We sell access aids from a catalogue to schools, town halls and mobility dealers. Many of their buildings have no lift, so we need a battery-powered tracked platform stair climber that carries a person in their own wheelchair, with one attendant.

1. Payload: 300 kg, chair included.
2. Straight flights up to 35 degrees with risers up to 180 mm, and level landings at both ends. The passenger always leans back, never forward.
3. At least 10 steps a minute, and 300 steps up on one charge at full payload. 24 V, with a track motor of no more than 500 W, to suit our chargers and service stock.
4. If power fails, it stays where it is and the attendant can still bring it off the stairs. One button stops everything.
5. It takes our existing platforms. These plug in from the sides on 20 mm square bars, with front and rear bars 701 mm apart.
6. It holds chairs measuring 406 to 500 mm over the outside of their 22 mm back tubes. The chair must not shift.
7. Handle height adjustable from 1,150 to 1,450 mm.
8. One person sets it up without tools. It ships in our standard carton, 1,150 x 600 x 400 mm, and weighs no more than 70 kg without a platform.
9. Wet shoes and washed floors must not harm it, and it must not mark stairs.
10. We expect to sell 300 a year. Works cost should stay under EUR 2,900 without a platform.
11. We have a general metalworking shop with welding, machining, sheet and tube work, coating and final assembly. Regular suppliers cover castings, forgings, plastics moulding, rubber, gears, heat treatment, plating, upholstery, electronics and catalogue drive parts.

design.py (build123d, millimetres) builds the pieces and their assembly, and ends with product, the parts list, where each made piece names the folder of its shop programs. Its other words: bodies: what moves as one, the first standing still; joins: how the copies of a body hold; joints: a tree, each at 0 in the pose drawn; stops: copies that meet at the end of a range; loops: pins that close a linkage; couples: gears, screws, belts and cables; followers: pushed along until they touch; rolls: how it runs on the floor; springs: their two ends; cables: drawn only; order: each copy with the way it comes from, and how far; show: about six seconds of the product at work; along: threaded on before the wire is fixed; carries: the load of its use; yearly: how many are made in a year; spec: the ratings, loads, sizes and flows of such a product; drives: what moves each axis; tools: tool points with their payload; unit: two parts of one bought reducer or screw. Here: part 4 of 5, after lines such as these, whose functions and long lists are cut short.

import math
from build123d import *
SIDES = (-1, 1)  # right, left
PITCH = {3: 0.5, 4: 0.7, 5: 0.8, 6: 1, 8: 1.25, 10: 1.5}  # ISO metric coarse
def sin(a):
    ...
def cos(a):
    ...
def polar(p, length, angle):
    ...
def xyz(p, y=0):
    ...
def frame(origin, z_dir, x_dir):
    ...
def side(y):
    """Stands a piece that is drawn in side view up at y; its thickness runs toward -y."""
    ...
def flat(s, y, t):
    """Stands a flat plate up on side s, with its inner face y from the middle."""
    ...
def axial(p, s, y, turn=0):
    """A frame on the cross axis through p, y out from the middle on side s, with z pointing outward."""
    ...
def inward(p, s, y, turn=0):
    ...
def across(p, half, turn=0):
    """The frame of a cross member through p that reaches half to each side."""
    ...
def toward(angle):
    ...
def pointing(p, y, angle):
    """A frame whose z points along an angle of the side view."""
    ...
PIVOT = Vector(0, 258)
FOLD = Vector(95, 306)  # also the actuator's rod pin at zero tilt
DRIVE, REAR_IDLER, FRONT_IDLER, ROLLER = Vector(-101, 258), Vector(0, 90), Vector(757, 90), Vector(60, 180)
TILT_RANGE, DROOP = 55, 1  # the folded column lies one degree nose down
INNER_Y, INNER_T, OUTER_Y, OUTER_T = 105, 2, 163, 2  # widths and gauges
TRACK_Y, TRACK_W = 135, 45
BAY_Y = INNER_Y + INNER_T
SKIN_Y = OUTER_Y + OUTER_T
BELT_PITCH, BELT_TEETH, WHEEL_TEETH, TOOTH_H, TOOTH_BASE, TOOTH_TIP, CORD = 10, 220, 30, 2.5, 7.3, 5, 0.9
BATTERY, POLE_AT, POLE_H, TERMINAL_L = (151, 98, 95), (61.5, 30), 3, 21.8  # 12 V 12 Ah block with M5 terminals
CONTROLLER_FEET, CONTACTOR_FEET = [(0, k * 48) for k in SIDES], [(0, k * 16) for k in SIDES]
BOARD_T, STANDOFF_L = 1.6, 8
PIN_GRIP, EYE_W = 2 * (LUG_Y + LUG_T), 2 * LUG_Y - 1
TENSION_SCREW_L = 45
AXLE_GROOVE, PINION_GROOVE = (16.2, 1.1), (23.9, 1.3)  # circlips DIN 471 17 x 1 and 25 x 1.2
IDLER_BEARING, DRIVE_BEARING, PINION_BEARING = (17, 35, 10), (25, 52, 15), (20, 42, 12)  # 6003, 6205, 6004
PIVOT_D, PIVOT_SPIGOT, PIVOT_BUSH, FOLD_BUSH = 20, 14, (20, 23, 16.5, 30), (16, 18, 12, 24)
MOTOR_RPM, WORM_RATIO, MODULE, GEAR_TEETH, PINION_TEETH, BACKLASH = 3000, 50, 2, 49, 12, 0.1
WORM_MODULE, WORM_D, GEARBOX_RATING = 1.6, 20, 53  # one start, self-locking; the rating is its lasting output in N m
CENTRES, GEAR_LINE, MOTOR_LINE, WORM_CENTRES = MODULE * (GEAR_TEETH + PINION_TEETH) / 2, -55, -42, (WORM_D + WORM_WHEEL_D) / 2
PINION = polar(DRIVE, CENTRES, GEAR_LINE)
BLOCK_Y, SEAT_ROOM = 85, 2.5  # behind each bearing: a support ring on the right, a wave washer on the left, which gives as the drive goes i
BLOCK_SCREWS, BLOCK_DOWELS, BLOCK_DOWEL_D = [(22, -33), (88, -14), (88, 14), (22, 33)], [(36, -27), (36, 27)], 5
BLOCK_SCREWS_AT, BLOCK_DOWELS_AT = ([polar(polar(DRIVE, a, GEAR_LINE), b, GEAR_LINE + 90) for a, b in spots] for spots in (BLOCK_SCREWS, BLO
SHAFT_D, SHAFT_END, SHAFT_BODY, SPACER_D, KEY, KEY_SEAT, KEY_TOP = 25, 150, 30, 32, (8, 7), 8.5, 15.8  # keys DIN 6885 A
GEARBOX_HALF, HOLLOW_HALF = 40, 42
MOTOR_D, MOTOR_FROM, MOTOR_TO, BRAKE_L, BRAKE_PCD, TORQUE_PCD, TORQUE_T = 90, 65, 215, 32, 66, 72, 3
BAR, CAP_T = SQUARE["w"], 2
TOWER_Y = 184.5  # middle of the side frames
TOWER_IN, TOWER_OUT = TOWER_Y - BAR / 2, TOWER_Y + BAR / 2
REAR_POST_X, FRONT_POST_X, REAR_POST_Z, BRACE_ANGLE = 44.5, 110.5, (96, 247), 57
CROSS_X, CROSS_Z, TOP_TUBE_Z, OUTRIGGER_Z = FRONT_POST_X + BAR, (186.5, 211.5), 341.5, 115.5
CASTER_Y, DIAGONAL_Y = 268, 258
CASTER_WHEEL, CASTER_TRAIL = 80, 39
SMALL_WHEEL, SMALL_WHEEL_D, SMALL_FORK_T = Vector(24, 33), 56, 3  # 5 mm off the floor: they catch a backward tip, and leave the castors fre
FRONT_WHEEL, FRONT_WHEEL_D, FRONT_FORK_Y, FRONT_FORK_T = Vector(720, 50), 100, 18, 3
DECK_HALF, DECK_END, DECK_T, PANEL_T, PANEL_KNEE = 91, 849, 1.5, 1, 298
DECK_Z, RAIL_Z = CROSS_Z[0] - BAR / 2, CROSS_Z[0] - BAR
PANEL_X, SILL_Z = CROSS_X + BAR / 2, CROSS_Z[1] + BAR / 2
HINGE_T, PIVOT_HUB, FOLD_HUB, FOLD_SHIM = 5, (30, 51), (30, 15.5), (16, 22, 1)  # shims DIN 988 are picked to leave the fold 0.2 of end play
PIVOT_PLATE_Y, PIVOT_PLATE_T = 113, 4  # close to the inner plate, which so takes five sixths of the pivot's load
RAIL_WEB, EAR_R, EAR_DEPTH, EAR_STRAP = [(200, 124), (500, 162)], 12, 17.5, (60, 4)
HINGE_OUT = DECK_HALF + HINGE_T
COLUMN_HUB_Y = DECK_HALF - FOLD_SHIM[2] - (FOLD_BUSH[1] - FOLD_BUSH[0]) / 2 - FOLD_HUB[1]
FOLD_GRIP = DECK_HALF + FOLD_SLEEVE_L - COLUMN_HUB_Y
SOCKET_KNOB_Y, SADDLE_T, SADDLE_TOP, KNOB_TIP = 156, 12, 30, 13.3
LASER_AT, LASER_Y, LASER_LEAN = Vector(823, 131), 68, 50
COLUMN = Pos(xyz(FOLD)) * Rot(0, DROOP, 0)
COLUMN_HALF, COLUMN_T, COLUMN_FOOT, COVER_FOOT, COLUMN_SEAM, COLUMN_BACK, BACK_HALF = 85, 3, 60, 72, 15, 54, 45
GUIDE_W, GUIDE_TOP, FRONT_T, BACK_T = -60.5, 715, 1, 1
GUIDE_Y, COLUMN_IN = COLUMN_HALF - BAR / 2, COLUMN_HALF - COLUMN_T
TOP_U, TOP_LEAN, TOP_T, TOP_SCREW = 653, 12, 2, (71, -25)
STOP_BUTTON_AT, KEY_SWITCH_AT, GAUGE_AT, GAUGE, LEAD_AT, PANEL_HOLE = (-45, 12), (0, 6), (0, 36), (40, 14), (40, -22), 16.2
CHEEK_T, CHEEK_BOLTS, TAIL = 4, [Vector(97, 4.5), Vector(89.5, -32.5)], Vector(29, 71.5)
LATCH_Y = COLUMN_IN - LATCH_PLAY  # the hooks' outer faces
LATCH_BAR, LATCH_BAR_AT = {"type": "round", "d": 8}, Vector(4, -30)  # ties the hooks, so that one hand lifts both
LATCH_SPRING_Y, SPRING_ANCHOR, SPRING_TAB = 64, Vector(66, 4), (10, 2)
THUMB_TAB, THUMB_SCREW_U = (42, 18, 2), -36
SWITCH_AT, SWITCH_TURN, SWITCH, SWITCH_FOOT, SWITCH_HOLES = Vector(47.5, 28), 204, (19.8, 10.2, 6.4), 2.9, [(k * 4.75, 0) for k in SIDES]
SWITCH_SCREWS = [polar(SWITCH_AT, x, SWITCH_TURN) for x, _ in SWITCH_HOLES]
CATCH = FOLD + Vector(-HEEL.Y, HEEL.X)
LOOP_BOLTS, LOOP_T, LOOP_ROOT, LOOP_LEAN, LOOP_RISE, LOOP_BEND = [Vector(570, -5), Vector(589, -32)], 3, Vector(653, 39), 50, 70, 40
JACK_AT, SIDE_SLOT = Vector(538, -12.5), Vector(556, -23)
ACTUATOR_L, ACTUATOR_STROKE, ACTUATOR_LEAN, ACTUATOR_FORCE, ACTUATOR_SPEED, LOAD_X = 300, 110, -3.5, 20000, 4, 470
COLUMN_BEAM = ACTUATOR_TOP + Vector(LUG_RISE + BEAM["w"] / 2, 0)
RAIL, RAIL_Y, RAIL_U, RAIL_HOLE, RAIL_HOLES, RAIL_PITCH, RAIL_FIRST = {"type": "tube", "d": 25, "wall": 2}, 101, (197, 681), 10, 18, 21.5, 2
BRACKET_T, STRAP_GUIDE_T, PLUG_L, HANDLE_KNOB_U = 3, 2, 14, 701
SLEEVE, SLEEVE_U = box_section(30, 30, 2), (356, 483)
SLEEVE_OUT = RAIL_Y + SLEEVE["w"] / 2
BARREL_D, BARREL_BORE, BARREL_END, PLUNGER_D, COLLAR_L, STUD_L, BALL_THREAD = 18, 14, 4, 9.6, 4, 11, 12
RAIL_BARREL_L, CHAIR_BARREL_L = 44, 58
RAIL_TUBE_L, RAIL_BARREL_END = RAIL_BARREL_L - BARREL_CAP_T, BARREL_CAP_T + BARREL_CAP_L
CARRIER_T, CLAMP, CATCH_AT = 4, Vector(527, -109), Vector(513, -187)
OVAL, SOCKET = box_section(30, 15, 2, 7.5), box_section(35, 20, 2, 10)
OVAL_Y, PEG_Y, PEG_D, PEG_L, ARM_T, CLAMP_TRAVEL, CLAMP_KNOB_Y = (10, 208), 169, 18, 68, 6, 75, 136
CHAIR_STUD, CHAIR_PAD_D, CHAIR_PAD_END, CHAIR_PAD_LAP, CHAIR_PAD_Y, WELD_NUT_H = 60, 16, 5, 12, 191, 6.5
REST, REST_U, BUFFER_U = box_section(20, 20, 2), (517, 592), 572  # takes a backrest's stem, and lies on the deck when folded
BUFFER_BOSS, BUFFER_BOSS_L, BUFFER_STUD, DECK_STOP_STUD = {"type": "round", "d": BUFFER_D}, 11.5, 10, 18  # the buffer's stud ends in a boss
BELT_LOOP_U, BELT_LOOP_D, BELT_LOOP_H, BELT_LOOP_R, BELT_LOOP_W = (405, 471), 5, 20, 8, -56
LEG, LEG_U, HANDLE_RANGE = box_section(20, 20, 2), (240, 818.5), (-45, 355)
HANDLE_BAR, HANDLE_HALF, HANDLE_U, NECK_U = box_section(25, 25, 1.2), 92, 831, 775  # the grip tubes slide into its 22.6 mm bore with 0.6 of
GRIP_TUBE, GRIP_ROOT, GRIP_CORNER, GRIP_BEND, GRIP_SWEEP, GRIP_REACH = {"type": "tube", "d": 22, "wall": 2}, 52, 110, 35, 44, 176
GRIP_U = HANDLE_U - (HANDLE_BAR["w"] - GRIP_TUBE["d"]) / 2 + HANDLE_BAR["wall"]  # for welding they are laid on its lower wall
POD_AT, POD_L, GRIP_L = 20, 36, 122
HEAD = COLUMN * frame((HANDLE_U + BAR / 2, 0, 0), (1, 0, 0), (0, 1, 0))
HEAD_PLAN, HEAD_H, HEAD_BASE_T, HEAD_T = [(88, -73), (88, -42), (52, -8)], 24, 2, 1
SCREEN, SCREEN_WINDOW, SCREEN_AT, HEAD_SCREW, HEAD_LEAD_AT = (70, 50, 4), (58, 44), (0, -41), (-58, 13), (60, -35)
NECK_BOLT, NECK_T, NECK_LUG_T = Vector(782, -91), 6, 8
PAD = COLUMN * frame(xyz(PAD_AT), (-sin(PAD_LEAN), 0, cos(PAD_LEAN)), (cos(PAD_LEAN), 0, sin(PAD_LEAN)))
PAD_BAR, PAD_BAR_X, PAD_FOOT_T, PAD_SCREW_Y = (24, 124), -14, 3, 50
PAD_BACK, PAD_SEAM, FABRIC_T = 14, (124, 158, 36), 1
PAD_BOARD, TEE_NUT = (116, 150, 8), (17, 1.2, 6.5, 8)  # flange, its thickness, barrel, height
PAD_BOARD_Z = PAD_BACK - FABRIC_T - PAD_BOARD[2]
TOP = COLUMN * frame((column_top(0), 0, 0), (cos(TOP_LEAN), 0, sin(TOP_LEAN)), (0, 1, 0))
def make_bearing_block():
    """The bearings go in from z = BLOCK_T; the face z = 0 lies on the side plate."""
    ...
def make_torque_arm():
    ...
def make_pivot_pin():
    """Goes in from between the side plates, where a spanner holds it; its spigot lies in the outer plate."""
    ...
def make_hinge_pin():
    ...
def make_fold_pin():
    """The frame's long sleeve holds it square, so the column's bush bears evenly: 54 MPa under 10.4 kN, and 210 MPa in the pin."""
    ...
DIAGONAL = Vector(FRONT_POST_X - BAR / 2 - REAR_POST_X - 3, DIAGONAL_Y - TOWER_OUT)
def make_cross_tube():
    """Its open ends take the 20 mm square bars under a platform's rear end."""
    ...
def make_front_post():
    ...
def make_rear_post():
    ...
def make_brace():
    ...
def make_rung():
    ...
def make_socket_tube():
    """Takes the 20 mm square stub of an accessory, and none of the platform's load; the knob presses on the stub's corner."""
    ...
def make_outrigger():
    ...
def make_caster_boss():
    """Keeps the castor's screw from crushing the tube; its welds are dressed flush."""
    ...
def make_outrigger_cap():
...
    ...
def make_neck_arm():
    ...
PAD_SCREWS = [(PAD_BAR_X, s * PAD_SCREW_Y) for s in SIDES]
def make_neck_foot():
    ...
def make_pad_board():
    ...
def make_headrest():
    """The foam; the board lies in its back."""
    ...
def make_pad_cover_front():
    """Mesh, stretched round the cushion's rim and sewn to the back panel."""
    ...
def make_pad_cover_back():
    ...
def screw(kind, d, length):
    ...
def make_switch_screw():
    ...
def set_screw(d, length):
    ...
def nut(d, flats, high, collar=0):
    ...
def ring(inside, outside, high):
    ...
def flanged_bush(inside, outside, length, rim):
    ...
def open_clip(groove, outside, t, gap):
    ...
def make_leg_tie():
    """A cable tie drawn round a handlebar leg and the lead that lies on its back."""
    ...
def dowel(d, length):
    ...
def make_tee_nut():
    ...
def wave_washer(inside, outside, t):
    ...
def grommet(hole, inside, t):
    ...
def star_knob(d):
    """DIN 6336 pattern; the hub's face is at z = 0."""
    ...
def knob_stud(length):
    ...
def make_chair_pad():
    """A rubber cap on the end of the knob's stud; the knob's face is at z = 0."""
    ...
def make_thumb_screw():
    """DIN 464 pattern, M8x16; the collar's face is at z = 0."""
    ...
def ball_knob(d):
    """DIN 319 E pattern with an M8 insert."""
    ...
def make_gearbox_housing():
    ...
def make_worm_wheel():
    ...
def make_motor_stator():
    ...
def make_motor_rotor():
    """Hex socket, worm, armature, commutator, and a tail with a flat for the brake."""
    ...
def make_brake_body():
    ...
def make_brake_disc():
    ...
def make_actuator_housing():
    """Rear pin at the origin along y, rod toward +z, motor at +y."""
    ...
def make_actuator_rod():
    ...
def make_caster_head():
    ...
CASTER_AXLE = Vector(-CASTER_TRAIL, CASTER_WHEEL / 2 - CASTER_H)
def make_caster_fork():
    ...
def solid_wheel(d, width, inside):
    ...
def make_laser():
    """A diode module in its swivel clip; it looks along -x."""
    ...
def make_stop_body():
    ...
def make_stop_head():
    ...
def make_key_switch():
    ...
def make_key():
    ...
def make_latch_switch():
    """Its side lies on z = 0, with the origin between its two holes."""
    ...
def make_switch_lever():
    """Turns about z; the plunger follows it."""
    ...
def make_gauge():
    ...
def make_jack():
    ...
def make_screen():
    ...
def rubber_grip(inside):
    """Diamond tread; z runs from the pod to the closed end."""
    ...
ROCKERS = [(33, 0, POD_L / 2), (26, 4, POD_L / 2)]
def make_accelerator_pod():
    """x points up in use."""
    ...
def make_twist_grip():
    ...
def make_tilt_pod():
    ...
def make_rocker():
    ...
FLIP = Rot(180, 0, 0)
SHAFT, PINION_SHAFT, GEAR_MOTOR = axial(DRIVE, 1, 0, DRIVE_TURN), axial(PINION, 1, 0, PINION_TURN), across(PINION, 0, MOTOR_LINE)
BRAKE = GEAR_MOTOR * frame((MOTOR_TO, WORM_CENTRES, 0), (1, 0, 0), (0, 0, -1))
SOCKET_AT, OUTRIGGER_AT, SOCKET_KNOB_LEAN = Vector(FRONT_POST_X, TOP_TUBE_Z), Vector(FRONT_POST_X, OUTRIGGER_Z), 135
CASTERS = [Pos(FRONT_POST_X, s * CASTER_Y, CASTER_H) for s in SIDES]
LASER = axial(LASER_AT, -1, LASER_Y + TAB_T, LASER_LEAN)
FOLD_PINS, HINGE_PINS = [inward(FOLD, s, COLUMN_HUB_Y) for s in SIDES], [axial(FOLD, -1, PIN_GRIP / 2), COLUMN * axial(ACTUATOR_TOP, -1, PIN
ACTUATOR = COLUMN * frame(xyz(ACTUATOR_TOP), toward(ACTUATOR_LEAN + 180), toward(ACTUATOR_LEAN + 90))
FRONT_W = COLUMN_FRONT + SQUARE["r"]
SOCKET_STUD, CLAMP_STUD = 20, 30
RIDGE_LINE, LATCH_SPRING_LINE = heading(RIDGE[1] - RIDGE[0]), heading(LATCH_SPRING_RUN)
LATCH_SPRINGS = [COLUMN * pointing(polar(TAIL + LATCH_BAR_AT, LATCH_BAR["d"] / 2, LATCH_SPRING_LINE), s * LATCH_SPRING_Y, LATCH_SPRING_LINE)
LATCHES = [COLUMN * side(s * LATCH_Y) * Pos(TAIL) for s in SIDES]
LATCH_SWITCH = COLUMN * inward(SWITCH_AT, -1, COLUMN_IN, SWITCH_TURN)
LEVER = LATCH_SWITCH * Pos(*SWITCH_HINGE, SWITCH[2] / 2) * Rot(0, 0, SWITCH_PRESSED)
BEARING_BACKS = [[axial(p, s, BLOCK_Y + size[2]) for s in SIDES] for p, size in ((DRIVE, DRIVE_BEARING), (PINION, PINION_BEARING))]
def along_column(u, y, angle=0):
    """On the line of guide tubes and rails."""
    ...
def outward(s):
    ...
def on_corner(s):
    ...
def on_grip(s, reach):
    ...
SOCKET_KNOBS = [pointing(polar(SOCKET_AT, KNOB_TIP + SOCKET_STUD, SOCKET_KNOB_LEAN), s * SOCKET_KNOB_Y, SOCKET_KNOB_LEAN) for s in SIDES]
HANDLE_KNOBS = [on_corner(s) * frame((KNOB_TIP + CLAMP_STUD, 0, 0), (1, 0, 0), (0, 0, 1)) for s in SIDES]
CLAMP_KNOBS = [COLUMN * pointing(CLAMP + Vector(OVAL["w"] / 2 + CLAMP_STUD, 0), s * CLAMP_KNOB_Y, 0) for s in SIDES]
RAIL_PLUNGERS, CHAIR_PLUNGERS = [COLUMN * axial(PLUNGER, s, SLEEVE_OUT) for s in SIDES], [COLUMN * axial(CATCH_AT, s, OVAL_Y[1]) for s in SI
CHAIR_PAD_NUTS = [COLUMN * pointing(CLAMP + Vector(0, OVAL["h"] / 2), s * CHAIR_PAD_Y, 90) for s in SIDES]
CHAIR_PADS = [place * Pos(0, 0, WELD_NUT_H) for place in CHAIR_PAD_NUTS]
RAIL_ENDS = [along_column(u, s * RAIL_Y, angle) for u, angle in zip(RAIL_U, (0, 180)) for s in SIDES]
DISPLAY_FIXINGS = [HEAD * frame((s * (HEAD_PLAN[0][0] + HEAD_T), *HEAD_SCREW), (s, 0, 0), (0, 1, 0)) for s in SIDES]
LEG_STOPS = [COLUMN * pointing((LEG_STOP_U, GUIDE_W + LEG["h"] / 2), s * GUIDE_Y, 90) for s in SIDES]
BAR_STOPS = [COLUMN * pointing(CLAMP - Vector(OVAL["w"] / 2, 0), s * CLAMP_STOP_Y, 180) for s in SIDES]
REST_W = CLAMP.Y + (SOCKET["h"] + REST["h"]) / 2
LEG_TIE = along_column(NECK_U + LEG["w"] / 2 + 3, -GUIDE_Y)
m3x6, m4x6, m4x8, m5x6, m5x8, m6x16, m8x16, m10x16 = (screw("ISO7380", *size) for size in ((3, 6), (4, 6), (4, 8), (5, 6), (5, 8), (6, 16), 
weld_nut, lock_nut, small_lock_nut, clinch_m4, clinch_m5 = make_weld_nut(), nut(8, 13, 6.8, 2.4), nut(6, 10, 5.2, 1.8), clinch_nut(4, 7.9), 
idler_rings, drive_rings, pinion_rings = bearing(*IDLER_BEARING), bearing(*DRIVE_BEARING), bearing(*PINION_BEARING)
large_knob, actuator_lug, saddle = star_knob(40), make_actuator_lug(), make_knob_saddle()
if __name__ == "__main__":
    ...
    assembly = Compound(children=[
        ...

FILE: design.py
        PINION_SHAFT * Pos(0, 0, HOLLOW_HALF + 0.05) * open_clip(PINION_GROOVE[0], 30, 1.2, 4.2),  # Pinion circlip-1
        *[axial(PINION, s, BLOCK_Y) * pinion_rings[0] for s in SIDES],  # Pinion bearing inner ring
        *[axial(PINION, s, BLOCK_Y) * pinion_rings[1] for s in SIDES],  # Pinion bearing outer ring
        *[inward(DRIVE, s, INNER_Y, GEAR_LINE) * make_bearing_block() for s in SIDES],  # Bearing block
        BEARING_BACKS[0][0] * ring(42, DRIVE_BEARING[1], SEAT_ROOM),  # Drive support ring-1
        BEARING_BACKS[1][0] * ring(30, PINION_BEARING[1], SEAT_ROOM),  # Pinion support ring-1
        BEARING_BACKS[0][1] * wave_washer(43.5, 51.6, 0.6),  # Drive wave washer-1
        BEARING_BACKS[1][1] * wave_washer(35, 41.6, 0.5),  # Pinion wave washer-1
        *[inward(p, s, BAY_Y) * dowel(BLOCK_DOWEL_D, 16) for s in SIDES for p in BLOCK_DOWELS_AT],  # Block dowel
        *[axial(p, s, BAY_Y) * m6x16 for s in SIDES for p in BLOCK_SCREWS_AT],  # Block screw
        GEAR_MOTOR * make_gearbox_housing(),  # Gearbox housing-1
        PINION_SHAFT * make_worm_wheel(),  # Worm wheel-1
        GEAR_MOTOR * make_motor_stator(),  # Motor stator-1
        GEAR_MOTOR * make_motor_rotor(),  # Motor rotor-1
        BRAKE * make_brake_body(),  # Brake body-1
        BRAKE * make_brake_disc(),  # Brake disc-1
        *[BRAKE * Pos(polar((0, 0, BRAKE_L), BRAKE_PCD / 2, a)) * screw("ISO4762", 4, 40) for a in (90, 210, 330)],  # Brake screw
        GEAR_MOTOR * Pos(0, 0, -GEARBOX_HALF - TORQUE_T) * make_torque_arm(),  # Torque arm-1
        *[GEAR_MOTOR * Pos(polar((0, 0, -GEARBOX_HALF - TORQUE_T), TORQUE_PCD / 2, 45 + 90 * k)) * FLIP * m6x16 for k in range(4)],  # Torque arm screw

        *[axial(PIVOT, s, INNER_Y) * make_pivot_pin() for s in SIDES],  # Pivot pin
        *[axial(PIVOT, s, SKIN_Y) * m10x16 for s in SIDES],  # Pivot screw
        *[axial(PIVOT, s, TRACK_Y - PIVOT_HUB[1] / 2) * make_pivot_hub() for s in SIDES],  # Pivot hub
        *[place * flanged_bush(*PIVOT_BUSH) for s in SIDES for place in (inward(PIVOT, s, TRACK_Y - PIVOT_HUB[1] / 2), axial(PIVOT, s, TRACK_Y + PIVOT_HUB[1] / 2))],  # Pivot bush
        *[flat(s, PIVOT_PLATE_Y, PIVOT_PLATE_T) * make_pivot_plate() for s in SIDES],  # Pivot plate
        *[across((CROSS_X, z), TOWER_OUT) * make_cross_tube() for z in CROSS_Z],  # Cross tube
        *[Pos(FRONT_POST_X, s * TOWER_Y, OUTRIGGER_Z + BAR / 2) * make_front_post() for s in SIDES],  # Front post
        *[Pos(REAR_POST_X, s * TOWER_Y, REAR_POST_Z[0]) * make_rear_post() for s in SIDES],  # Rear post
        *[frame((REAR_POST_X, s * TOWER_Y, REAR_POST_Z[1]), toward(BRACE_ANGLE), toward(BRACE_ANGLE - 90)) * make_brace() for s in SIDES],  # Brace
        *[pointing((REAR_POST_X + BAR / 2, z), s * TOWER_Y, 0) * make_rung() for z in (CROSS_Z[1], OUTRIGGER_Z) for s in SIDES],  # Rung
        *[axial(SOCKET_AT, s, HINGE_OUT, SOCKET_KNOB_LEAN + 45 * s) * make_socket_tube() for s in SIDES],  # Socket tube
        *[place * saddle for place in [axial(SOCKET_AT, s, SOCKET_KNOB_Y, SOCKET_KNOB_LEAN) for s in SIDES] + [on_corner(s) for s in SIDES]],  # Knob saddle
        *[place * large_knob for place in SOCKET_KNOBS],  # Socket knob
        *[place * knob_stud(SOCKET_STUD) for place in SOCKET_KNOBS],  # Socket knob stud
        *[axial(OUTRIGGER_AT, s, TOWER_IN) * make_outrigger() for s in SIDES],  # Outrigger
        *[axial(OUTRIGGER_AT, s, CASTER_Y + BAR / 2) * make_outrigger_cap() for s in SIDES],  # Outrigger cap
        *[frame((FRONT_POST_X - BAR / 2 - DIAGONAL.X, s * TOWER_OUT, OUTRIGGER_Z), (DIAGONAL.X, s * DIAGONAL.Y, 0), (DIAGONAL.Y, -s * DIAGONAL.X, 0)) * make_diagonal() for s in SIDES],  # Diagonal
        *[pointing((CROSS_X - BAR / 2, RAIL_Z), s * (DECK_HALF - BAR / 2), 0) * make_deck_rail() for s in SIDES],  # Deck rail
        across((DECK_END - BAR / 2, RAIL_Z), DECK_HALF) * make_nose_tube(),  # Nose tube-1
        across((FRONT_WHEEL.X, RAIL_Z), DECK_HALF - BAR) * make_deck_brace(),  # Deck brace-1
        Pos(PANEL_X + PANEL_T, 0, DECK_Z) * make_deck(),  # Deck-1
        pointing((PANEL_X, DECK_Z), 0, 0) * make_deck_sill(),  # Deck sill-1
        *[Pos(0, s * (HINGE_OUT + TOWER_OUT) / 2) * make_tower_panel() for s in SIDES],  # Tower panel
        *[flat(s, DECK_HALF, HINGE_T) * make_hinge_plate() for s in SIDES],  # Hinge plate
        *[axial(FOLD, s, DECK_HALF) * make_fold_sleeve() for s in SIDES],  # Fold sleeve
        *[axial(FOLD, s, COLUMN_HUB_Y) * make_fold_hub() for s in SIDES],  # Fold hub
        *[axial(FOLD, s, COLUMN_HUB_Y + FOLD_HUB[1]) * flanged_bush(*FOLD_BUSH) for s in SIDES],  # Fold bush
        *[axial(FOLD, s, DECK_HALF - FOLD_SHIM[2]) * ring(*FOLD_SHIM) for s in SIDES],  # Fold shim
        *[inward(CATCH, s, PIVOT_PLATE_Y + PIVOT_PLATE_T) * make_catch_pin() for s in SIDES],  # Catch pin

        *[frame(xyz(polar(polar(CATCH, EAR_R - 2, RIDGE_LINE), -EAR_STRAP[1] - 3, RIDGE_LINE + 90), s * (HINGE_OUT + PIVOT_PLATE_Y) / 2), toward(RIDGE_LINE + 90), toward(RIDGE_LINE)) * make_ear_strap() for s in SIDES],  # Ear strap
        *[place * make_fold_pin() for place in FOLD_PINS],  # Fold pin
        *[place * make_hinge_pin() for place in HINGE_PINS],  # Hinge pin
        *[place * Pos(0, 0, -grip - 1.525) * open_clip(12, 23, 1.3, 10.4) for pins, grip in ((FOLD_PINS, FOLD_GRIP), (HINGE_PINS, PIN_GRIP)) for place in pins],  # E-clip
        *[flat(s, y, SMALL_FORK_T) * make_wheel_fork() for y in (TOWER_OUT - SMALL_FORK_T, TOWER_IN) for s in SIDES],  # Wheel fork
        *[axial(SMALL_WHEEL, s, TOWER_Y) * solid_wheel(SMALL_WHEEL_D, 18, 10) for s in SIDES],  # Small wheel
        *[axial(SMALL_WHEEL, s, TOWER_IN + SMALL_FORK_T) * ring(6.2, 10, BAR - 2 * SMALL_FORK_T) for s in SIDES],  # Small wheel sleeve
        *[inward(SMALL_WHEEL, s, TOWER_IN) * screw("ISO7380", 6, 35) for s in SIDES],  # Small wheel screw
        *[axial(SMALL_WHEEL, s, TOWER_OUT) * small_lock_nut for s in SIDES],  # Small wheel nut
        *[flat(s, FRONT_FORK_Y, FRONT_FORK_T) * Pos(FRONT_WHEEL) * make_front_fork() for s in SIDES],  # Front fork
        across(FRONT_WHEEL, 0) * solid_wheel(FRONT_WHEEL_D, 2 * FRONT_FORK_Y - 1, 12),  # Front wheel-1
        across(FRONT_WHEEL, FRONT_FORK_Y) * ring(8.2, 12, 2 * FRONT_FORK_Y),  # Front wheel sleeve-1
        axial(FRONT_WHEEL, -1, FRONT_FORK_Y + FRONT_FORK_T) * screw("ISO7380", 8, 55),  # Front wheel screw-1
        axial(FRONT_WHEEL, 1, FRONT_FORK_Y + FRONT_FORK_T) * lock_nut,  # Front wheel nut-1
        *[place * make_caster_boss() for place in CASTERS],  # Caster boss
        *[place * make_caster_head() for place in CASTERS],  # Caster head
        *[place * make_caster_fork() for place in CASTERS],  # Caster fork
        *[place * across(CASTER_AXLE, 0) * solid_wheel(CASTER_WHEEL, 30, 12) for place in CASTERS],  # Caster wheel
        *[place * Pos(0, 0, BAR) * screw("ISO7380", 8, 40) for place in CASTERS],  # Caster screw
        side(-LASER_Y) * make_laser_bracket(),  # Laser bracket-1
        LASER * make_laser(),  # Laser pointer-1
        LASER * Pos(0, 0, 3) * m5x8,  # Laser screw-1

        *[COLUMN * flat(s, COLUMN_IN, COLUMN_T) * make_column_side() for s in SIDES],  # Column side
        along_column(COLUMN_FOOT, -GUIDE_Y) * make_guide_tube_right(),  # Guide tube right-1
        along_column(COLUMN_FOOT, GUIDE_Y) * make_guide_tube_left(),  # Guide tube left-1
        COLUMN * Pos(COLUMN_FOOT, 0, FRONT_W) * make_column_front(),  # Column front-1
        COLUMN * across(COLUMN_BEAM, COLUMN_IN) * make_column_beam(),  # Column beam-1
        COLUMN * make_column_cover(),  # Column cover-1
        *[COLUMN * inward(bolts[k], s, COLUMN_IN - (k == 0) * BACK_T) * weld_nut for k in (0, 1) for bolts in (CHEEK_BOLTS, LOOP_BOLTS) for s in SIDES],  # Weld nut
        ACTUATOR * make_actuator_housing(),  # Actuator housing-1
        ACTUATOR * make_actuator_rod(),  # Actuator rod-1
        COLUMN * side(-COLUMN_HALF) * make_cheek_right(),  # Cheek right-1
        COLUMN * side(COLUMN_HALF) * make_cheek_left(),  # Cheek left-1
        *[COLUMN * axial(p, s, COLUMN_HALF + CHEEK_T) * m8x16 for s in SIDES for p in CHEEK_BOLTS],  # Cheek screw
        LATCHES[0] * make_latch_right(),  # Latch right-1
        LATCHES[1] * make_latch_left(),  # Latch left-1
        COLUMN * across(TAIL + LATCH_BAR_AT, LATCH_Y) * make_latch_bar(),  # Latch bar-1
        LATCHES[1] * THUMB_SEAT * make_thumb_tab(),  # Thumb tab-1
        LATCHES[1] * THUMB_SEAT * Pos(0, 0, THUMB_TAB[2]) * m4x6,  # Thumb tab screw-1
        *[COLUMN * axial(TAIL, s, COLUMN_IN) * make_latch_bush() for s in SIDES],  # Latch bush
        *[COLUMN * axial(TAIL, s, COLUMN_HALF + CHEEK_T + 1.6) * m8x16 for s in SIDES],  # Latch screw
        *[COLUMN * axial(TAIL, s, COLUMN_HALF + CHEEK_T) * ring(8.4, 16, 1.6) for s in SIDES],  # Latch washer
        *[place * make_latch_spring() for place in LATCH_SPRINGS],  # Latch spring
        *[COLUMN * frame(xyz(SPRING_ANCHOR, s * LATCH_SPRING_Y), toward(LATCH_SPRING_LINE + 90), (0, s, 0)) * make_spring_tab() for s in SIDES],  # Spring tab
        *[COLUMN * inward(LATCH_PIN, s, COLUMN_HALF + CHEEK_T) * dowel(4, 12) for s in SIDES],  # Latch dowel
        LATCH_SWITCH * make_latch_switch(),  # Latch switch-1
        LEVER * make_switch_lever(),  # Switch lever-1
        *[COLUMN * axial(p, -1, COLUMN_HALF) * make_switch_screw() for p in SWITCH_SCREWS],  # Switch screw
        *[LATCH_SWITCH * Pos(*p, SWITCH[2]) * nut(2, 4, 1.6) for p in SWITCH_HOLES],  # Switch nut
        COLUMN * frame(xyz(LOOP_ROOT), toward(LOOP_LEAN + 90), toward(LOOP_LEAN)) * make_loop_handle(),  # Loop handle-1
        *[COLUMN * flat(s, COLUMN_HALF, LOOP_T) * make_loop_plate() for s in SIDES],  # Loop plate
        *[COLUMN * axial(p, s, COLUMN_HALF + LOOP_T) * m8x16 for s in SIDES for p in LOOP_BOLTS],  # Loop screw
        TOP * make_top_panel(),  # Top panel-1
        *[TOP * Pos(s * TOP_SCREW[0], TOP_SCREW[1]) * outward(s) * make_panel_tab() for s in SIDES],  # Panel tab
        *[TOP * Pos(s * TOP_SCREW[0], TOP_SCREW[1], TOP_T) * m5x8 for s in SIDES],  # Panel screw
        TOP * Pos(*STOP_BUTTON_AT, TOP_T) * make_stop_body(),  # Emergency stop body-1
        TOP * Pos(*STOP_BUTTON_AT, TOP_T) * make_stop_head(),  # Emergency stop head-1
        TOP * Pos(*KEY_SWITCH_AT, TOP_T) * make_key_switch(),  # Key switch-1
        TOP * Pos(*KEY_SWITCH_AT, TOP_T) * make_key(),  # Start key-1
        *[TOP * Pos(p) * FLIP * nut(16, 19, 2.5) for p in (STOP_BUTTON_AT, KEY_SWITCH_AT)],  # Panel nut
        TOP * Pos(*GAUGE_AT, TOP_T) * make_gauge(),  # Battery gauge-1
        TOP * Pos(*LEAD_AT, TOP_T) * grommet(12, 8, TOP_T),  # Panel grommet-1
        COLUMN * axial(JACK_AT, 1, COLUMN_HALF) * make_jack(),  # Charging socket-1
        COLUMN * inward(JACK_AT, 1, COLUMN_IN) * nut(8, 13, 4),  # Socket nut-1

        *[along_column(RAIL_U[0], s * RAIL_Y) * outward(s) * make_clamp_rail() for s in SIDES],  # Clamp rail
        *[place * make_rail_plug() for place in RAIL_ENDS],  # Rail plug
        *[place * FLIP * Pos(0, 0, BRACKET_T + (k > 1) * STRAP_GUIDE_T) * m8x16 for k, place in enumerate(RAIL_ENDS)],  # Rail screw
        *[place * outward(s) * FLIP * make_rail_bracket() for place, s in zip(RAIL_ENDS, 2 * SIDES)],  # Rail bracket
        *[along_column(RAIL_U[1] + BRACKET_T, s * RAIL_Y) * make_strap_guide() for s in SIDES],  # Strap guide
        *[along_column(SLEEVE_U[0], s * RAIL_Y) * make_carrier_sleeve() for s in SIDES],  # Carrier sleeve
        *[COLUMN * flat(s, SLEEVE_OUT, CARRIER_T) * make_carrier_plate() for s in SIDES],  # Carrier plate
        COLUMN * across(CLAMP, SOCKET_HALF) * make_clamp_socket(),  # Clamp socket-1
        COLUMN * pointing((REST_U[0], REST_W), 0, 0) * make_backrest_tube(),  # Backrest tube-1
        *[COLUMN * pointing(CLAMP + Vector(SOCKET["w"] / 2, 0), s * CLAMP_KNOB_Y, 0) * weld_nut for s in SIDES],  # Clamp nut
        *[place * star_knob(32) for place in CLAMP_KNOBS],  # Clamp knob
        *[place * knob_stud(CLAMP_STUD) for place in CLAMP_KNOBS],  # Clamp knob stud
        *[COLUMN * axial((BELT_LOOP_U[0], BELT_LOOP_W), s, SLEEVE_OUT) * make_belt_loop() for s in SIDES],  # Belt loop
        *[place * make_rail_barrel() for place in RAIL_PLUNGERS],  # Rail barrel
        *[place * Pos(0, 0, RAIL_TUBE_L) * make_barrel_cap() for place in RAIL_PLUNGERS],  # Barrel cap
        *[place * make_rail_pin() for place in RAIL_PLUNGERS],  # Rail pin
        *[place * Pos(0, 0, RAIL_BARREL_L) * ball_knob(40) for place in RAIL_PLUNGERS],  # Rail ball knob
        *[place * Pos(0, 0, COLLAR_L) * make_plunger_spring() for place in RAIL_PLUNGERS],  # Plunger spring
        *[COLUMN * axial(CLAMP, s, OVAL_Y[0]) * make_clamp_bar() for s in SIDES],  # Clamp bar
        *[COLUMN * axial(CLAMP, s, OVAL_Y[0]) * make_bar_plug() for s in SIDES],  # Bar plug
        *[place * screw("ISO4762", 5, 12) for place in BAR_STOPS],  # Bar stop screw
        *[COLUMN * inward(CLAMP, s, OVAL_Y[1]) * make_bar_cap() for s in SIDES],  # Bar cap
        *[COLUMN * flat(s, OVAL_Y[1] - ARM_T, ARM_T) * make_clamp_arm() for s in SIDES],  # Clamp arm
        *[COLUMN * pointing(CLAMP + Vector(OVAL["w"] / 2, 0), s * PEG_Y, 0) * make_clamp_peg() for s in SIDES],  # Clamp peg
        *[COLUMN * pointing(CLAMP - Vector(OVAL["w"] / 2, 0), s * PEG_Y, 180) * m8x16 for s in SIDES],  # Peg screw
        *[place * make_chair_barrel() for place in CHAIR_PLUNGERS],  # Chair barrel
        *[place * make_chair_pin() for place in CHAIR_PLUNGERS],  # Chair pin
        *[place * Pos(0, 0, COLLAR_L) * make_chair_spring() for place in CHAIR_PLUNGERS],  # Chair spring
        *[place * Pos(0, 0, CHAIR_BARREL_L) * ball_knob(35) for place in CHAIR_PLUNGERS],  # Chair ball knob
        *[place * weld_nut for place in CHAIR_PAD_NUTS],  # Chair pad nut
        *[place * star_knob(32) for place in CHAIR_PADS],  # Chair pad knob
        *[place * knob_stud(CHAIR_STUD) for place in CHAIR_PADS],  # Chair pad knob stud
        *[place * make_chair_pad() for place in CHAIR_PADS],  # Chair pad

        *[along_column(LEG_U[0], s * GUIDE_Y) * make_handle_leg() for s in SIDES],  # Handle leg
        LEG_TIE * make_leg_tie(),  # Leg tie-1
        *[place * screw("ISO4762", 5, 8) for place in LEG_STOPS],  # Leg stop screw
        *[place * large_knob for place in HANDLE_KNOBS],  # Handle knob
        *[place * knob_stud(CLAMP_STUD) for place in HANDLE_KNOBS],  # Handle knob stud
        COLUMN * across((HANDLE_U, GUIDE_W), HANDLE_HALF) * make_handle_bar(),  # Handle bar-1
        COLUMN * across((NECK_U, GUIDE_W), GUIDE_Y - LEG["w"] / 2) * make_neck_tube(),  # Neck tube-1
        *[COLUMN * frame((GRIP_U, s * GRIP_ROOT, GUIDE_W), (s, 0, 0), (0, s, 0)) * make_grip_tube() for s in SIDES],  # Grip tube
        on_grip(-1, POD_AT) * make_accelerator_pod(),  # Accelerator pod-1
        on_grip(-1, POD_AT + POD_L) * make_twist_grip(),  # Twist grip-1
        on_grip(-1, POD_AT) * Pos(ROCKERS[0]) * make_rocker(),  # Direction rocker-1
        on_grip(1, POD_AT) * make_tilt_pod(),  # Tilt pod-1
        on_grip(1, POD_AT) * Pos(ROCKERS[1]) * make_rocker(),  # Tilt rocker-1
        *[on_grip(s, POD_AT + POD_L / 2) * frame((0, GRIP_TUBE["d"] / 2 + 10, 0), (0, 1, 0), (1, 0, 0)) * set_screw(5, 10) for s in SIDES],  # Pod screw
        on_grip(1, POD_AT + POD_L) * rubber_grip(GRIP_TUBE["d"] - 0.6),  # Left grip-1
        HEAD * make_display_base(),  # Display base-1
        HEAD * make_display_cover(),  # Display cover-1
        *[place * Pos(0, 0, HEAD_T) * m4x6 for place in DISPLAY_FIXINGS],  # Display screw
        *[place * Pos(0, 0, -HEAD_BASE_T) * FLIP * clinch_m4 for place in DISPLAY_FIXINGS],  # Display nut
        HEAD * Pos(*SCREEN_AT, STANDOFF_L) * make_display_board(),  # Display board-1
        HEAD * Pos(*SCREEN_AT, HEAD_H - HEAD_T) * make_screen(),  # Screen-1
        *[HEAD * Pos(s * HEAD_LEAD_AT[0], HEAD_LEAD_AT[1], HEAD_BASE_T) * grommet(12, 8, HEAD_BASE_T) for s in SIDES],  # Display grommet
        COLUMN * flat(1, NECK_T / 2, NECK_LUG_T) * make_neck_lug(),  # Neck lug-1
        COLUMN * side(NECK_T / 2) * make_neck_arm(),  # Neck arm-1
        COLUMN * axial(NECK_BOLT, -1, NECK_T / 2) * make_thumb_screw(),  # Neck screw-1
        PAD * Pos(PAD_BAR_X, 0, PAD_BACK) * make_neck_foot(),  # Neck foot-1
        PAD * Pos(0, 0, PAD_BOARD_Z) * make_pad_board(),  # Pad board-1
        *[PAD * Pos(*p, PAD_BOARD_Z) * make_tee_nut() for p in PAD_SCREWS],  # Tee nut
        *[PAD * Pos(*p, PAD_BACK + PAD_FOOT_T) * screw("ISO7380", 5, 12) for p in PAD_SCREWS],  # Pad screw
        PAD * make_headrest(),  # Headrest-1
        PAD * make_pad_cover_front(),  # Pad cover front-1
        PAD * Pos(0, 0, PAD_BACK - FABRIC_T) * make_pad_cover_back(),  # Pad cover back-1
    ])


# ================================================================ the product
def made(material, finish, *names):
    return {name: {"folder": name.lower().replace(" ", "_"), "material": material, "finish": finish} for name in names}


def standard(size, *names):
    return {name: {"bought": size, **({"finish": "zinc steel"} if size.startswith("ISO") else {})} for name in names}


def locked(size, *names):
    return standard(f"{size} with thread lock", *names)


def bought(name, material, finish, grams, *threads):
    return {"bought": name, "material": material, "finish": finish, "grams": grams, **({"threads": list(threads)} if threads else {})}


def thread(d, start, end, male=False, pitch=None):
    return {"male": male, "d": d, "pitch": pitch or PITCH[d], "from": list(start), "to": list(end)}


def foot_threads(*points):
    return [thread(4, (*p, 0), (*p, 9)) for p in points]


def copies(name, *numbers):
    return [f"{name}-{k}" for k in numbers]


def run_of(name, first, last):
    return copies(name, *range(first, last + 1))


def each(k, *names):
    return [f"{name}-{k}" for name in names]


def both(*names):
    return each(1, *names) + each(2, *names)


def spot(place, *p):
    return list((place * Pos(*p)).position) if p else list(place.position)


def way(place, *v):
    return list((place * Pos(*v)).position - place.position)


def joined(how, piece, *others):
    return [[piece, other, how] for other in others]


def hinge(name, on, moves, at, axis=(0, -1, 0), **more):
    return {"name": name, "type": "hinge", "on": on, "moves": moves, "at": list(at), "axis": list(axis), **more}


def slide(name, on, moves, at, axis, travel, **more):
    return {"name": name, "type": "slide", "on": on, "moves": moves, "at": list(at), "axis": list(axis), "range": list(travel), **more}


def knob_joint(name, on, place, turns):
    return {"name": name, "type": "screw", "on": on, "moves": name, "at": spot(place), "axis": way(place, 0, 0, 1), "pitch": PITCH[8], "range": [0, 360 * turns], "comes_out": True}


def put(pieces, direction=(0, 0, 1), travel=80):
    return {"put": [pieces] if isinstance(pieces, str) else pieces, "from": list(direction), "travel": travel}


def put_by(pieces, *moves):
    return {"put": [pieces] if isinstance(pieces, str) else pieces, "path": [list(move) for move in moves]}


def group(name, first, *steps):
    return {"group": name, "steps": [{"put": [first] if isinstance(first, str) else first}, *steps]}


HANDS = [(1, -1, "right"), (2, 1, "left")]  # copy, side, name
ABOVE, BELOW, AHEAD, BEHIND, RIGHT, LEFT = (0, 0, 1), (0, 0, -1), (1, 0, 0), (-1, 0, 0), (0, -1, 0), (0, 1, 0)
HEAD_END, FOOT_END, BACK, FRONT = way(COLUMN, 1, 0, 0), way(COLUMN, -1, 0, 0), way(COLUMN, 0, 0, 1), way(COLUMN, 0, 0, -1)
UPRIGHT = 90 + DROOP
GEAR_RATIO = GEAR_TEETH / PINION_TEETH
CARRIER_RANGE = (RAIL_U[0] - SLEEVE_U[0], RAIL_U[1] - SLEEVE_U[1])
WHEEL_NAMES = [f"{name} {hand}" for name in ("rear idler", "front idler", "roller") for _, _, hand in HANDS]
WHEEL_COPIES = run_of("Idler", 1, 4) + both("Hold down roller")
GEAR_MOTOR_UNIT = f"worm gearbox {WORM_RATIO}:1, centres {WORM_CENTRES:g}, module {WORM_MODULE}, output {GEARBOX_RATING} N m, with DC motor 24 V 500 W {MOTOR_RPM} rpm, hollow shaft {SHAFT_D}, hex socket in the worm"
BRAKE_UNIT = "spring-applied brake 2 N m, 24 V 15 W"
ACTUATOR_UNIT = f"electric linear actuator 24 V {ACTUATOR_FORCE} N, {ACTUATOR_SPEED} mm/s, stroke {ACTUATOR_STROKE}, self-locking, with safety nut, slotted rod eye, adjustable limit switches and hand drive"
CASTER_UNIT, STOP_UNIT, KEY_UNIT = "swivel castor 80 mm, bolt hole M8", "emergency stop button 16 mm, 2 NC, 24 V 5 A", "key switch 16 mm, 24 V 3 A"
THROTTLE_UNIT, TILT_UNIT = "twist-grip throttle 5 V with direction switch, for 22 mm bar", "handlebar switch pod, on-off-on rocker 24 V 1 A, for 22 mm bar"
SWITCH_UNIT = "lever microswitch 24 V 5 A, subminiature case 20 x 10, solder tags"
POD_THREAD = thread(5, (0, 27, POD_L / 2), (0, GRIP_TUBE["d"] / 2, POD_L / 2))

pieces = {
    **made("structural steel S355", "black paint", "Inner plate", "Outer plate", "Post beam", "Actuator lug", "Tension lug", "Deck rail", "Catch pin",
           "Cheek right", "Cheek left", "Latch right", "Latch left", "Handle leg", "Heel tie", "Pivot plate", "Clamp rail", "Clamp socket", "Cross tube", "Nose tube", "Fold sleeve"),
    **made("structural steel S700MC", "black paint", "Hinge plate", "Column side"),
    **made("structural steel S355", "zinc steel", "Tension yoke", "Yoke pad", "Clamp bar"),
    **made("mild steel S235", "black paint", "Rear tie", "Front tie", "Gusset", "Guide carrier", "Slope carrier", "Tie plug", "Pivot hub", "Ear strap", "Front post", "Rear post", "Brace",
           "Rung", "Socket tube", "Knob saddle", "Outrigger", "Outrigger cap", "Caster boss", "Diagonal", "Deck brace", "Fold hub", "Wheel fork", "Front fork", "Laser bracket",
           "Guide tube right", "Guide tube left", "Column beam", "Loop handle", "Loop plate", "Panel tab", "Latch bar", "Thumb tab", "Spring tab", "Rail plug", "Rail bracket", "Strap guide", "Carrier sleeve",
           "Carrier plate", "Backrest tube", "Buffer boss", "Belt loop", "Rail barrel", "Handle bar", "Neck tube", "Grip tube", "Neck lug", "Neck arm", "Neck foot", "Thread block"),
    **made("steel DC01", "black paint", "Floor pan", "Bulkhead", "End wall", "Battery stop", "Gear guard", "Long cover right", "Long cover left", "Rear cover right", "Rear cover left", "Hood", "Hood back", "Deck",
           "Deck sill", "Tower panel", "Column front", "Column cover", "Display base", "Display cover"),
    **made("mild steel S235", "zinc steel", "Torque arm", "Bar cap", "Bar plug", "Clamp arm", "Chair barrel"),
    **made("galvanised steel DX51D", "zinc steel", "Battery strap"),
    **made("free-cutting steel 11SMnPb30", "zinc steel", "Wheel axle", "Shaft spacer", "Latch bush", "Clamp peg", "Rail pin", "Chair pin"),
    **made("alloy steel 42CrMo4", "bright steel", "Drive shaft"),
    **made("alloy steel 42CrMo4", "zinc steel", "Pivot pin", "Hinge pin", "Fold pin"),
    **made("case-hardening steel 16MnCr5", "bright steel", "Pinion shaft", "Drive gear"),
    **made("aluminium 6061-T6", "aluminium", "Bearing block", "Drive wheel", "Idler", "Hold down roller"),
    **made("aluminium 5052-H32", "#27308f paint", "Top panel"),
    **made("ABS V0", "black plastic", "Battery lid"),
    **made("acetal (POM)", "black plastic", "Track guide", "Slope guide"),
    **made("foam", "dark grey foam", "Headrest"),
    **made("fabric", "#1c2a6e fabric", "Pad cover front", "Pad cover back"),
    **made("plywood", "plywood", "Pad board"),
    **made("spring steel", "spring steel", "Plunger spring", "Chair spring", "Latch spring"),
    **made("FR4", "green", "Relay board", "Display board"),
    **made("free-cutting steel 11SMnPb30", "black paint", "Barrel cap"),
    **locked("ISO7045 M2x12", "Switch screw"), **standard("ISO4032 M2", "Switch nut"),
    **locked("ISO7380 M3x6", "Board screw"), **locked("ISO7380 M4x6", "Display screw", "Thumb tab screw", "Option screw"), **locked("ISO7380 M4x8", "Unit screw"),
    **locked("ISO7380 M5x6", "Cover screw", "Hood screw", "Strap screw"), **locked("ISO7380 M5x8", "Laser screw", "Panel screw"), **locked("ISO7380 M5x12", "Pad screw"),
    **locked("ISO7380 M6x16", "Block screw", "Torque arm screw"), **locked("ISO7380 M8x12", "Tie screw"),
    **locked("ISO7380 M8x16", "Cheek screw", "Latch screw", "Loop screw", "Rail screw", "Peg screw"), **locked("ISO7380 M8x40", "Caster screw"),
    **locked("ISO7380 M10x16", "Axle screw", "Pivot screw"), **locked("ISO7380 M10x20", "End screw"),
    **locked("ISO4762 M4x40", "Brake screw"), **locked("ISO4762 M5x8", "Leg stop screw"), **locked("ISO4762 M5x12", "Bar stop screw"),
    **standard("ISO7380 M5x8", "Lid screw", "Terminal screw"), **standard("ISO7380 M6x35", "Small wheel screw"), **standard("ISO7380 M8x55", "Front wheel screw"),
    **standard("ISO10642 M5x16", "Guide screw"), **standard(f"ISO4017 M8x{TENSION_SCREW_L}", "Tension screw"), **standard("ISO4026 M5x10", "Pod screw"), **standard("ISO4035 M8", "Tension nut"),
    **standard("ISO7040 M6", "Small wheel nut", "Buffer nut"), **standard("ISO7040 M8", "Front wheel nut"), **standard("ISO7089 M10", "Axle washer"),
    **standard("ISO7089 M8", "Latch washer"), **standard("DIN137 M5", "Lid washer"), **standard("DIN6799 12", "E-clip"), **standard("ISO2338 4x12", "Latch dowel"), **standard("ISO2338 5x16", "Block dowel"),
    **standard("CLINCH M5", "Clinch nut", "Cover nut"), **standard("CLINCH M4", "Display nut", "Option nut"), **standard("STANDOFF M3x8", "Standoff"), **standard("JACK 5.5x2.1", "Charging socket"),
    **standard("BEARING 6003", "Idler bearing inner ring", "Idler bearing outer ring"), **standard("BEARING 6205", "Drive bearing inner ring", "Drive bearing outer ring"),
    **standard("BEARING 6004", "Pinion bearing inner ring", "Pinion bearing outer ring"),
    "Wheel key": bought("parallel key DIN6885 A 8 x 7 x 32, steel C45", "steel C45", "bright steel", 13),
    "Gear key": bought("parallel key DIN6885 A 8 x 7 x 40, steel C45", "steel C45", "bright steel", 17),
    "Pinion key": bought("parallel key DIN6885 A 8 x 7 x 50, steel C45", "steel C45", "bright steel", 21),
    **{name: bought("square weld nut DIN 928 M8, unplated", "mild steel", "black paint", 7, thread(8, (0, 0, 0), (0, 0, 6.5))) for name in ("Weld nut", "Clamp nut")},
    "Chair pad nut": bought("square weld nut DIN 928 M8, unplated", "mild steel", "zinc steel", 7, thread(8, (0, 0, 0), (0, 0, WELD_NUT_H))),  # plated with the bar
    "Guide nut": bought("serrated flange lock nut M5, DIN 6923", "zinc steel", "zinc steel", 2, thread(5, (0, 0, 0), (0, 0, 5))),
    "Foam pad": bought("self-adhesive foam rubber tape 25 x 6", "foam", "black rubber", 2),
    "Lid seal": bought("self-adhesive closed-cell EPDM foam tape 6 x 3", "foam", "black rubber", 1),
    "Tee nut": bought("drive-in tee nut M5 x 8, four prongs", "zinc steel", "zinc steel", 3, thread(5, (0, 0, -TEE_NUT[1]), (0, 0, TEE_NUT[3] - TEE_NUT[1]))),

    "Ring terminal": bought("insulated crimp ring lug for an M5 screw and 6 mm2, 48 A", "copper", "yellow plastic", 2),
    "Hole plug": {**bought("snap-in blanking plug for a 20 mm hole, six fingers", "nylon", "black plastic", 1.3), "flexible": True},
    "Fold shim": bought("shim ring DIN 988 16 x 22 x 1", "steel", "bright steel", 1.4),
    "Drive support ring": bought("support ring DIN 988 S 42 x 52 x 2.5", "spring steel", "bright steel", 14),
    "Pinion support ring": bought("support ring DIN 988 S 30 x 42 x 2.5", "spring steel", "bright steel", 13),
    "Drive wave washer": {**bought("wave spring washer for bearing 6205, 51.6 x 43.5 x 0.6, 100 N", "spring steel", "blackened spring steel", 3), "flexible": True},
    "Pinion wave washer": {**bought("wave spring washer for bearing 6004, 41.6 x 35 x 0.5, 75 N", "spring steel", "blackened spring steel", 2), "flexible": True},
    "Axle circlip": {**bought("shaft circlip DIN 471 17 x 1, groove 16.2 x 1.1", "spring steel", "blackened spring steel", 1), "flexible": True},
    "Pinion circlip": {**bought("shaft circlip DIN 471 25 x 1.2, groove 23.9 x 1.3", "spring steel", "blackened spring steel", 2), "flexible": True},
    "End washer": bought("large or penny washer ISO7093 M10, 30 x 2.5, zinc steel", "zinc steel", "zinc steel", 12),
    "Pivot bush": bought("flanged composite bush 20 x 23 x 16.5, flange 30", "mild steel strip with sintered bronze and PTFE lining", "tin-plated steel", 16),
    "Fold bush": bought("flanged composite bush 16 x 18 x 12, flange 24", "mild steel strip with sintered bronze and PTFE lining", "tin-plated steel", 6),
    "Rubber buffer": bought("rubber buffer 20 x 10, one stud M6 x 10, with thread lock", "rubber", "black rubber", 10, thread(6, (0, 0, 0), (0, 0, -BUFFER_STUD), True)),
    "Deck stop": bought("rubber buffer 20 x 8, 70 Shore A, one stud M6 x 18", "rubber", "black rubber", 10, thread(6, (0, 0, 0), (0, 0, -DECK_STOP_STUD), True)),
    "Track": bought(f"endless toothed track belt {TRACK_W} AT10 / {BELT_PITCH * BELT_TEETH}, aramid cord 7 kN, nylon fabric on the teeth, non-marking rubber back with two rows of lugs", "rubber", "#3f8fd0 rubber", 1500),
    **{name: bought("self-adhesive tie mount 19 x 19 with cable tie 3.6 x 140", "nylon", "black plastic", 2) for name in ("Bundle tie", "Loom tie", "Lead tie")},
    "Leg tie": {**bought("nylon cable tie 3.6 wide, cut off at its head", "nylon", "black plastic", 1), "flexible": True},
    "Loom grommet": {**bought("rubber grommet for a 20 mm hole, 20 x 15, 1.2 mm panel", "rubber", "black rubber", 2), "flexible": True},
    "Panel grommet": {**bought("rubber grommet for a 12 mm hole, 12 x 8, 2 mm panel", "rubber", "black rubber", 1), "flexible": True},
    "Display grommet": {**bought("rubber grommet for a 12 mm hole, 12 x 8, 2 mm panel", "rubber", "black rubber", 1), "flexible": True},
    "Panel nut": bought("thin panel nut M16x1, hexagon 19, 2.5 thick, brass", "brass", "nickel", 3, thread(16, (0, 0, 0), (0, 0, 2.5), pitch=1)),
    "Breaker nut": bought("thin panel nut M12x1, hexagon 15, 2.5 thick, brass", "brass", "nickel", 2, thread(12, (0, 0, 0), (0, 0, 2.5), pitch=1)),
    "Socket nut": bought("thin panel nut M8x1, hexagon 13, 4 thick, brass", "brass", "nickel", 3, thread(8, (0, 0, 0), (0, 0, 4), pitch=1)),
    **{name: part for kind, d, stud in (("Socket", 40, SOCKET_STUD), ("Handle", 40, CLAMP_STUD), ("Clamp", 32, CLAMP_STUD)) for name, part in (
        (f"{kind} knob", bought(f"star knob {d}, M8x{stud} stud, DIN 6336", "pa6, glass-filled", "black plastic", 16)),
        (f"{kind} knob stud", bought(f"star knob {d}, M8x{stud} stud, DIN 6336", "zinc steel", "zinc steel", 15, thread(8, (0, 0, 0), (0, 0, -stud), True))))},
    "Chair pad knob": bought(f"star knob 32, M8x{CHAIR_STUD} stud, DIN 6336", "pa6, glass-filled", "black plastic", 16),
    "Chair pad knob stud": bought(f"star knob 32, M8x{CHAIR_STUD} stud, DIN 6336", "zinc steel", "zinc steel", 25, thread(8, (0, 0, 0), (0, 0, -CHAIR_STUD), True)),
    "Chair pad": bought("rubber end cap for 8 mm rod, 16 x 17, with a 5 mm end", "rubber", "black rubber", 3),
    "Neck screw": bought("knurled thumb screw DIN 464 M8x16", "zinc steel", "zinc steel", 65, thread(8, (0, 0, 0), (0, 0, -16), True)),
    "Rail ball knob": bought("ball knob with brass insert 40 mm, M8, black, with thread lock", "phenolic plastic", "black plastic", 45, thread(8, (0, 0, 0), (0, 0, BALL_THREAD))),
    "Chair ball knob": bought("ball knob with brass insert 35 mm, M8, black, with thread lock", "phenolic plastic", "black plastic", 30, thread(8, (0, 0, 0), (0, 0, BALL_THREAD))),
    "Caster head": bought(CASTER_UNIT, "zinc steel", "zinc steel", 110, thread(8, (0, 0, 0), (0, 0, -16))),
    "Caster fork": bought(CASTER_UNIT, "zinc steel", "zinc steel", 230),
    "Caster wheel": bought(CASTER_UNIT, "polyamide", "black plastic", 130),
    "Small wheel": bought("polyamide wheel 56 x 18 with sleeve for M6", "polyamide", "black plastic", 40),
    "Small wheel sleeve": bought("polyamide wheel 56 x 18 with sleeve for M6", "zinc steel", "zinc steel", 7),
    "Front wheel": bought("polyamide wheel 100 x 35 with sleeve for M8", "polyamide", "black plastic", 190),
    "Front wheel sleeve": bought("polyamide wheel 100 x 35 with sleeve for M8", "zinc steel", "zinc steel", 17),
    "Gearbox housing": bought(GEAR_MOTOR_UNIT, "aluminium", "grey paint", 1400, *[thread(6, *[polar((0, 0, z - GEARBOX_HALF), TORQUE_PCD / 2, 45 + 90 * k) for z in (0, 14)]) for k in range(4)]),
    "Worm wheel": bought(GEAR_MOTOR_UNIT, "phosphor bronze", "bronze", 1000),
    "Motor stator": bought(GEAR_MOTOR_UNIT, "steel", "black paint", 2200,
                           *[thread(4, *[(MOTOR_TO - x, WORM_CENTRES + BRAKE_PCD / 2 * sin(a), BRAKE_PCD / 2 * cos(a)) for x in (0, 10)]) for a in (90, 210, 330)]),
    "Motor rotor": bought(GEAR_MOTOR_UNIT, "steel", "bright steel", 1900),
    "Brake body": bought(BRAKE_UNIT, "steel", "zinc steel", 650),
    "Brake disc": bought(BRAKE_UNIT, "steel", "blackened steel", 70),
    "Actuator housing": bought(ACTUATOR_UNIT, "aluminium", "grey paint", 3450),
    "Actuator rod": bought(ACTUATOR_UNIT, "stainless steel", "stainless steel", 750),
    "Battery": bought("sealed lead traction battery 12 V 12 Ah, M5 screw terminals", "ABS", "dark grey plastic", 3800,
                      *[thread(5, *[(POLE_AT[0], s * POLE_AT[1], BATTERY[2] + POLE_H - z) for z in (0, 9)]) for s in SIDES]),
    "Motor controller": bought("DC motor controller 24 V 70 A, four-quadrant, with brake output and fault trip", "aluminium", "black plastic", 300, *foot_threads(*CONTROLLER_FEET)),
    "Contactor": bought("DC contactor 24 V 80 A", "PA6", "black plastic", 160, *foot_threads(*CONTACTOR_FEET)),
    "Circuit breaker": bought("thermal circuit breaker 32 V 50 A, push to reset, screw terminals", "PA6", "black plastic", 35, thread(12, (0, 0, 0), (0, 0, 10), True, 1)),
    "Laser pointer": bought("laser pointer module 5 V 1 mW with swivel clip", "aluminium", "black plastic", 25),
    "Emergency stop body": bought(STOP_UNIT, "PA6", "black plastic", 14, thread(16, (0, 0, 0), (0, 0, -11), True, 1)),
    "Emergency stop head": bought(STOP_UNIT, "PC", "#d81e3a plastic", 9),
    "Key switch": bought(KEY_UNIT, "zinc", "chrome", 28, thread(16, (0, 0, 0), (0, 0, -12), True, 1)),
    "Start key": bought(KEY_UNIT, "PA6", "black plastic", 6),
    "Latch switch": bought(SWITCH_UNIT, "PBT", "black plastic", 1.8),
    "Switch lever": bought(SWITCH_UNIT, "stainless steel", "stainless steel", 0.2),
    "Battery gauge": bought("LED battery gauge 24 V, snap-in", "ABS", "black plastic", 12),
    "Screen": bought("colour TFT display module 2.8 inch, 3.3 V, SPI", "glass", "#27406e plastic", 40),
    "Accelerator pod": bought(THROTTLE_UNIT, "PA6", "black plastic", 110, POD_THREAD),
    "Twist grip": bought(THROTTLE_UNIT, "rubber", "black rubber", 85),
    "Direction rocker": bought(THROTTLE_UNIT, "PC", "#d81e3a plastic", 3),
    "Tilt pod": bought(TILT_UNIT, "PA6", "black plastic", 70, POD_THREAD),
    "Tilt rocker": bought(TILT_UNIT, "PC", "black plastic", 3),
    "Left grip": bought("rubber grip 122 mm for 22 mm bar", "rubber", "black rubber", 65),
}

bodies = {
    "base": ["Inner plate-1"],
    "tilt frame": [*both("Pivot hub", "Pivot plate", "Cross tube", "Front post", "Rear post", "Brace", "Socket tube", "Knob saddle", "Socket knob", "Socket knob stud", "Outrigger", "Outrigger cap",
                         "Diagonal", "Deck rail", "Hinge plate", "Tower panel", "Fold sleeve", "Fold shim", "Catch pin", "Ear strap", "Fold pin", "E-clip", "Small wheel sleeve", "Small wheel nut",
                         "Small wheel screw", "Front fork", "Caster boss", "Caster head", "Caster screw"), "Bundle tie-3", *run_of("Lead tie", 1, 3), *run_of("Rung", 1, 4), *run_of("Wheel fork", 1, 4), *run_of("Pivot bush", 1, 4),
                   *each(1, "Nose tube", "Deck brace", "Deck", "Deck sill", "Front wheel sleeve", "Front wheel screw", "Front wheel nut", "Laser bracket", "Laser pointer", "Laser screw")],
    "column": [*both("Column side", "Latch screw", "Latch washer", "Latch bush", "Latch dowel", "Latch spring", "Spring tab", "Loop plate", "Panel tab", "Panel screw", "Panel nut", "Clamp rail", "Strap guide", "Loom tie"),
               *both("Switch screw", "Switch nut"), "Latch switch-1", *copies("Lead tie", 4, 5),
               *each(1, "Guide tube right", "Guide tube left", "Column front", "Column beam", "Column cover", "Cheek right", "Cheek left", "Loop handle", "Top panel",
                     "Emergency stop body", "Emergency stop head", "Key switch", "Start key", "Battery gauge", "Panel grommet", "Charging socket", "Socket nut"),
               *[c for k in (3, 4) for c in each(k, "Actuator lug", "Knob saddle")], *both("Fold hub", "Fold bush"), "Hinge pin-2", "E-clip-4", "Hole plug-2", *run_of("Weld nut", 1, 8),
               *[c for k in range(1, 5) for c in each(k, "Cheek screw", "Loop screw", "Rail plug", "Rail screw", "Rail bracket")]],
    "latch": each(1, "Latch right", "Latch left", "Latch bar", "Thumb tab", "Thumb tab screw"),
    "switch lever": ["Switch lever-1"],
    "carrier": [*both("Carrier sleeve", "Carrier plate", "Clamp nut", "Belt loop", "Rail barrel", "Barrel cap", "Plunger spring"), *each(1, "Clamp socket", "Backrest tube", "Buffer boss", "Rubber buffer")],
    "actuator": ["Actuator housing-1"],
    "actuator rod": ["Actuator rod-1"],
    "handlebar": [*both("Handle leg", "Leg stop screw", "Grip tube", "Display screw", "Display nut", "Display grommet", "Pad screw", "Tee nut", "Pod screw"), *copies("Thread block", 3, 4), *run_of("Standoff", 5, 8), *run_of("Board screw", 5, 8),
                  *each(1, "Handle bar", "Neck tube", "Leg tie", "Accelerator pod", "Direction rocker", "Tilt pod", "Tilt rocker", "Left grip", "Display base", "Display cover", "Display board", "Screen",
                        "Neck lug", "Neck arm", "Neck screw", "Neck foot", "Pad board", "Headrest", "Pad cover front", "Pad cover back")],
    "accelerator": ["Twist grip-1"],
    "drive shaft": ["Drive shaft-1", "Drive gear-1", *run_of("Wheel key", 1, 4), *both("Shaft spacer", "Gear key", "Drive bearing inner ring", "Drive wheel", "End washer", "End screw")],
    "pinion": [*each(1, "Pinion shaft", "Pinion key", "Pinion circlip", "Worm wheel"), *both("Pinion bearing inner ring")],
    "rotor": ["Motor rotor-1", "Brake disc-1"],
    "front wheel": ["Front wheel-1"],
    **{name: [wheel, *copies("Idler bearing outer ring", 2 * k + 1, 2 * k + 2)] for k, (name, wheel) in enumerate(zip(WHEEL_NAMES, WHEEL_COPIES))},
}
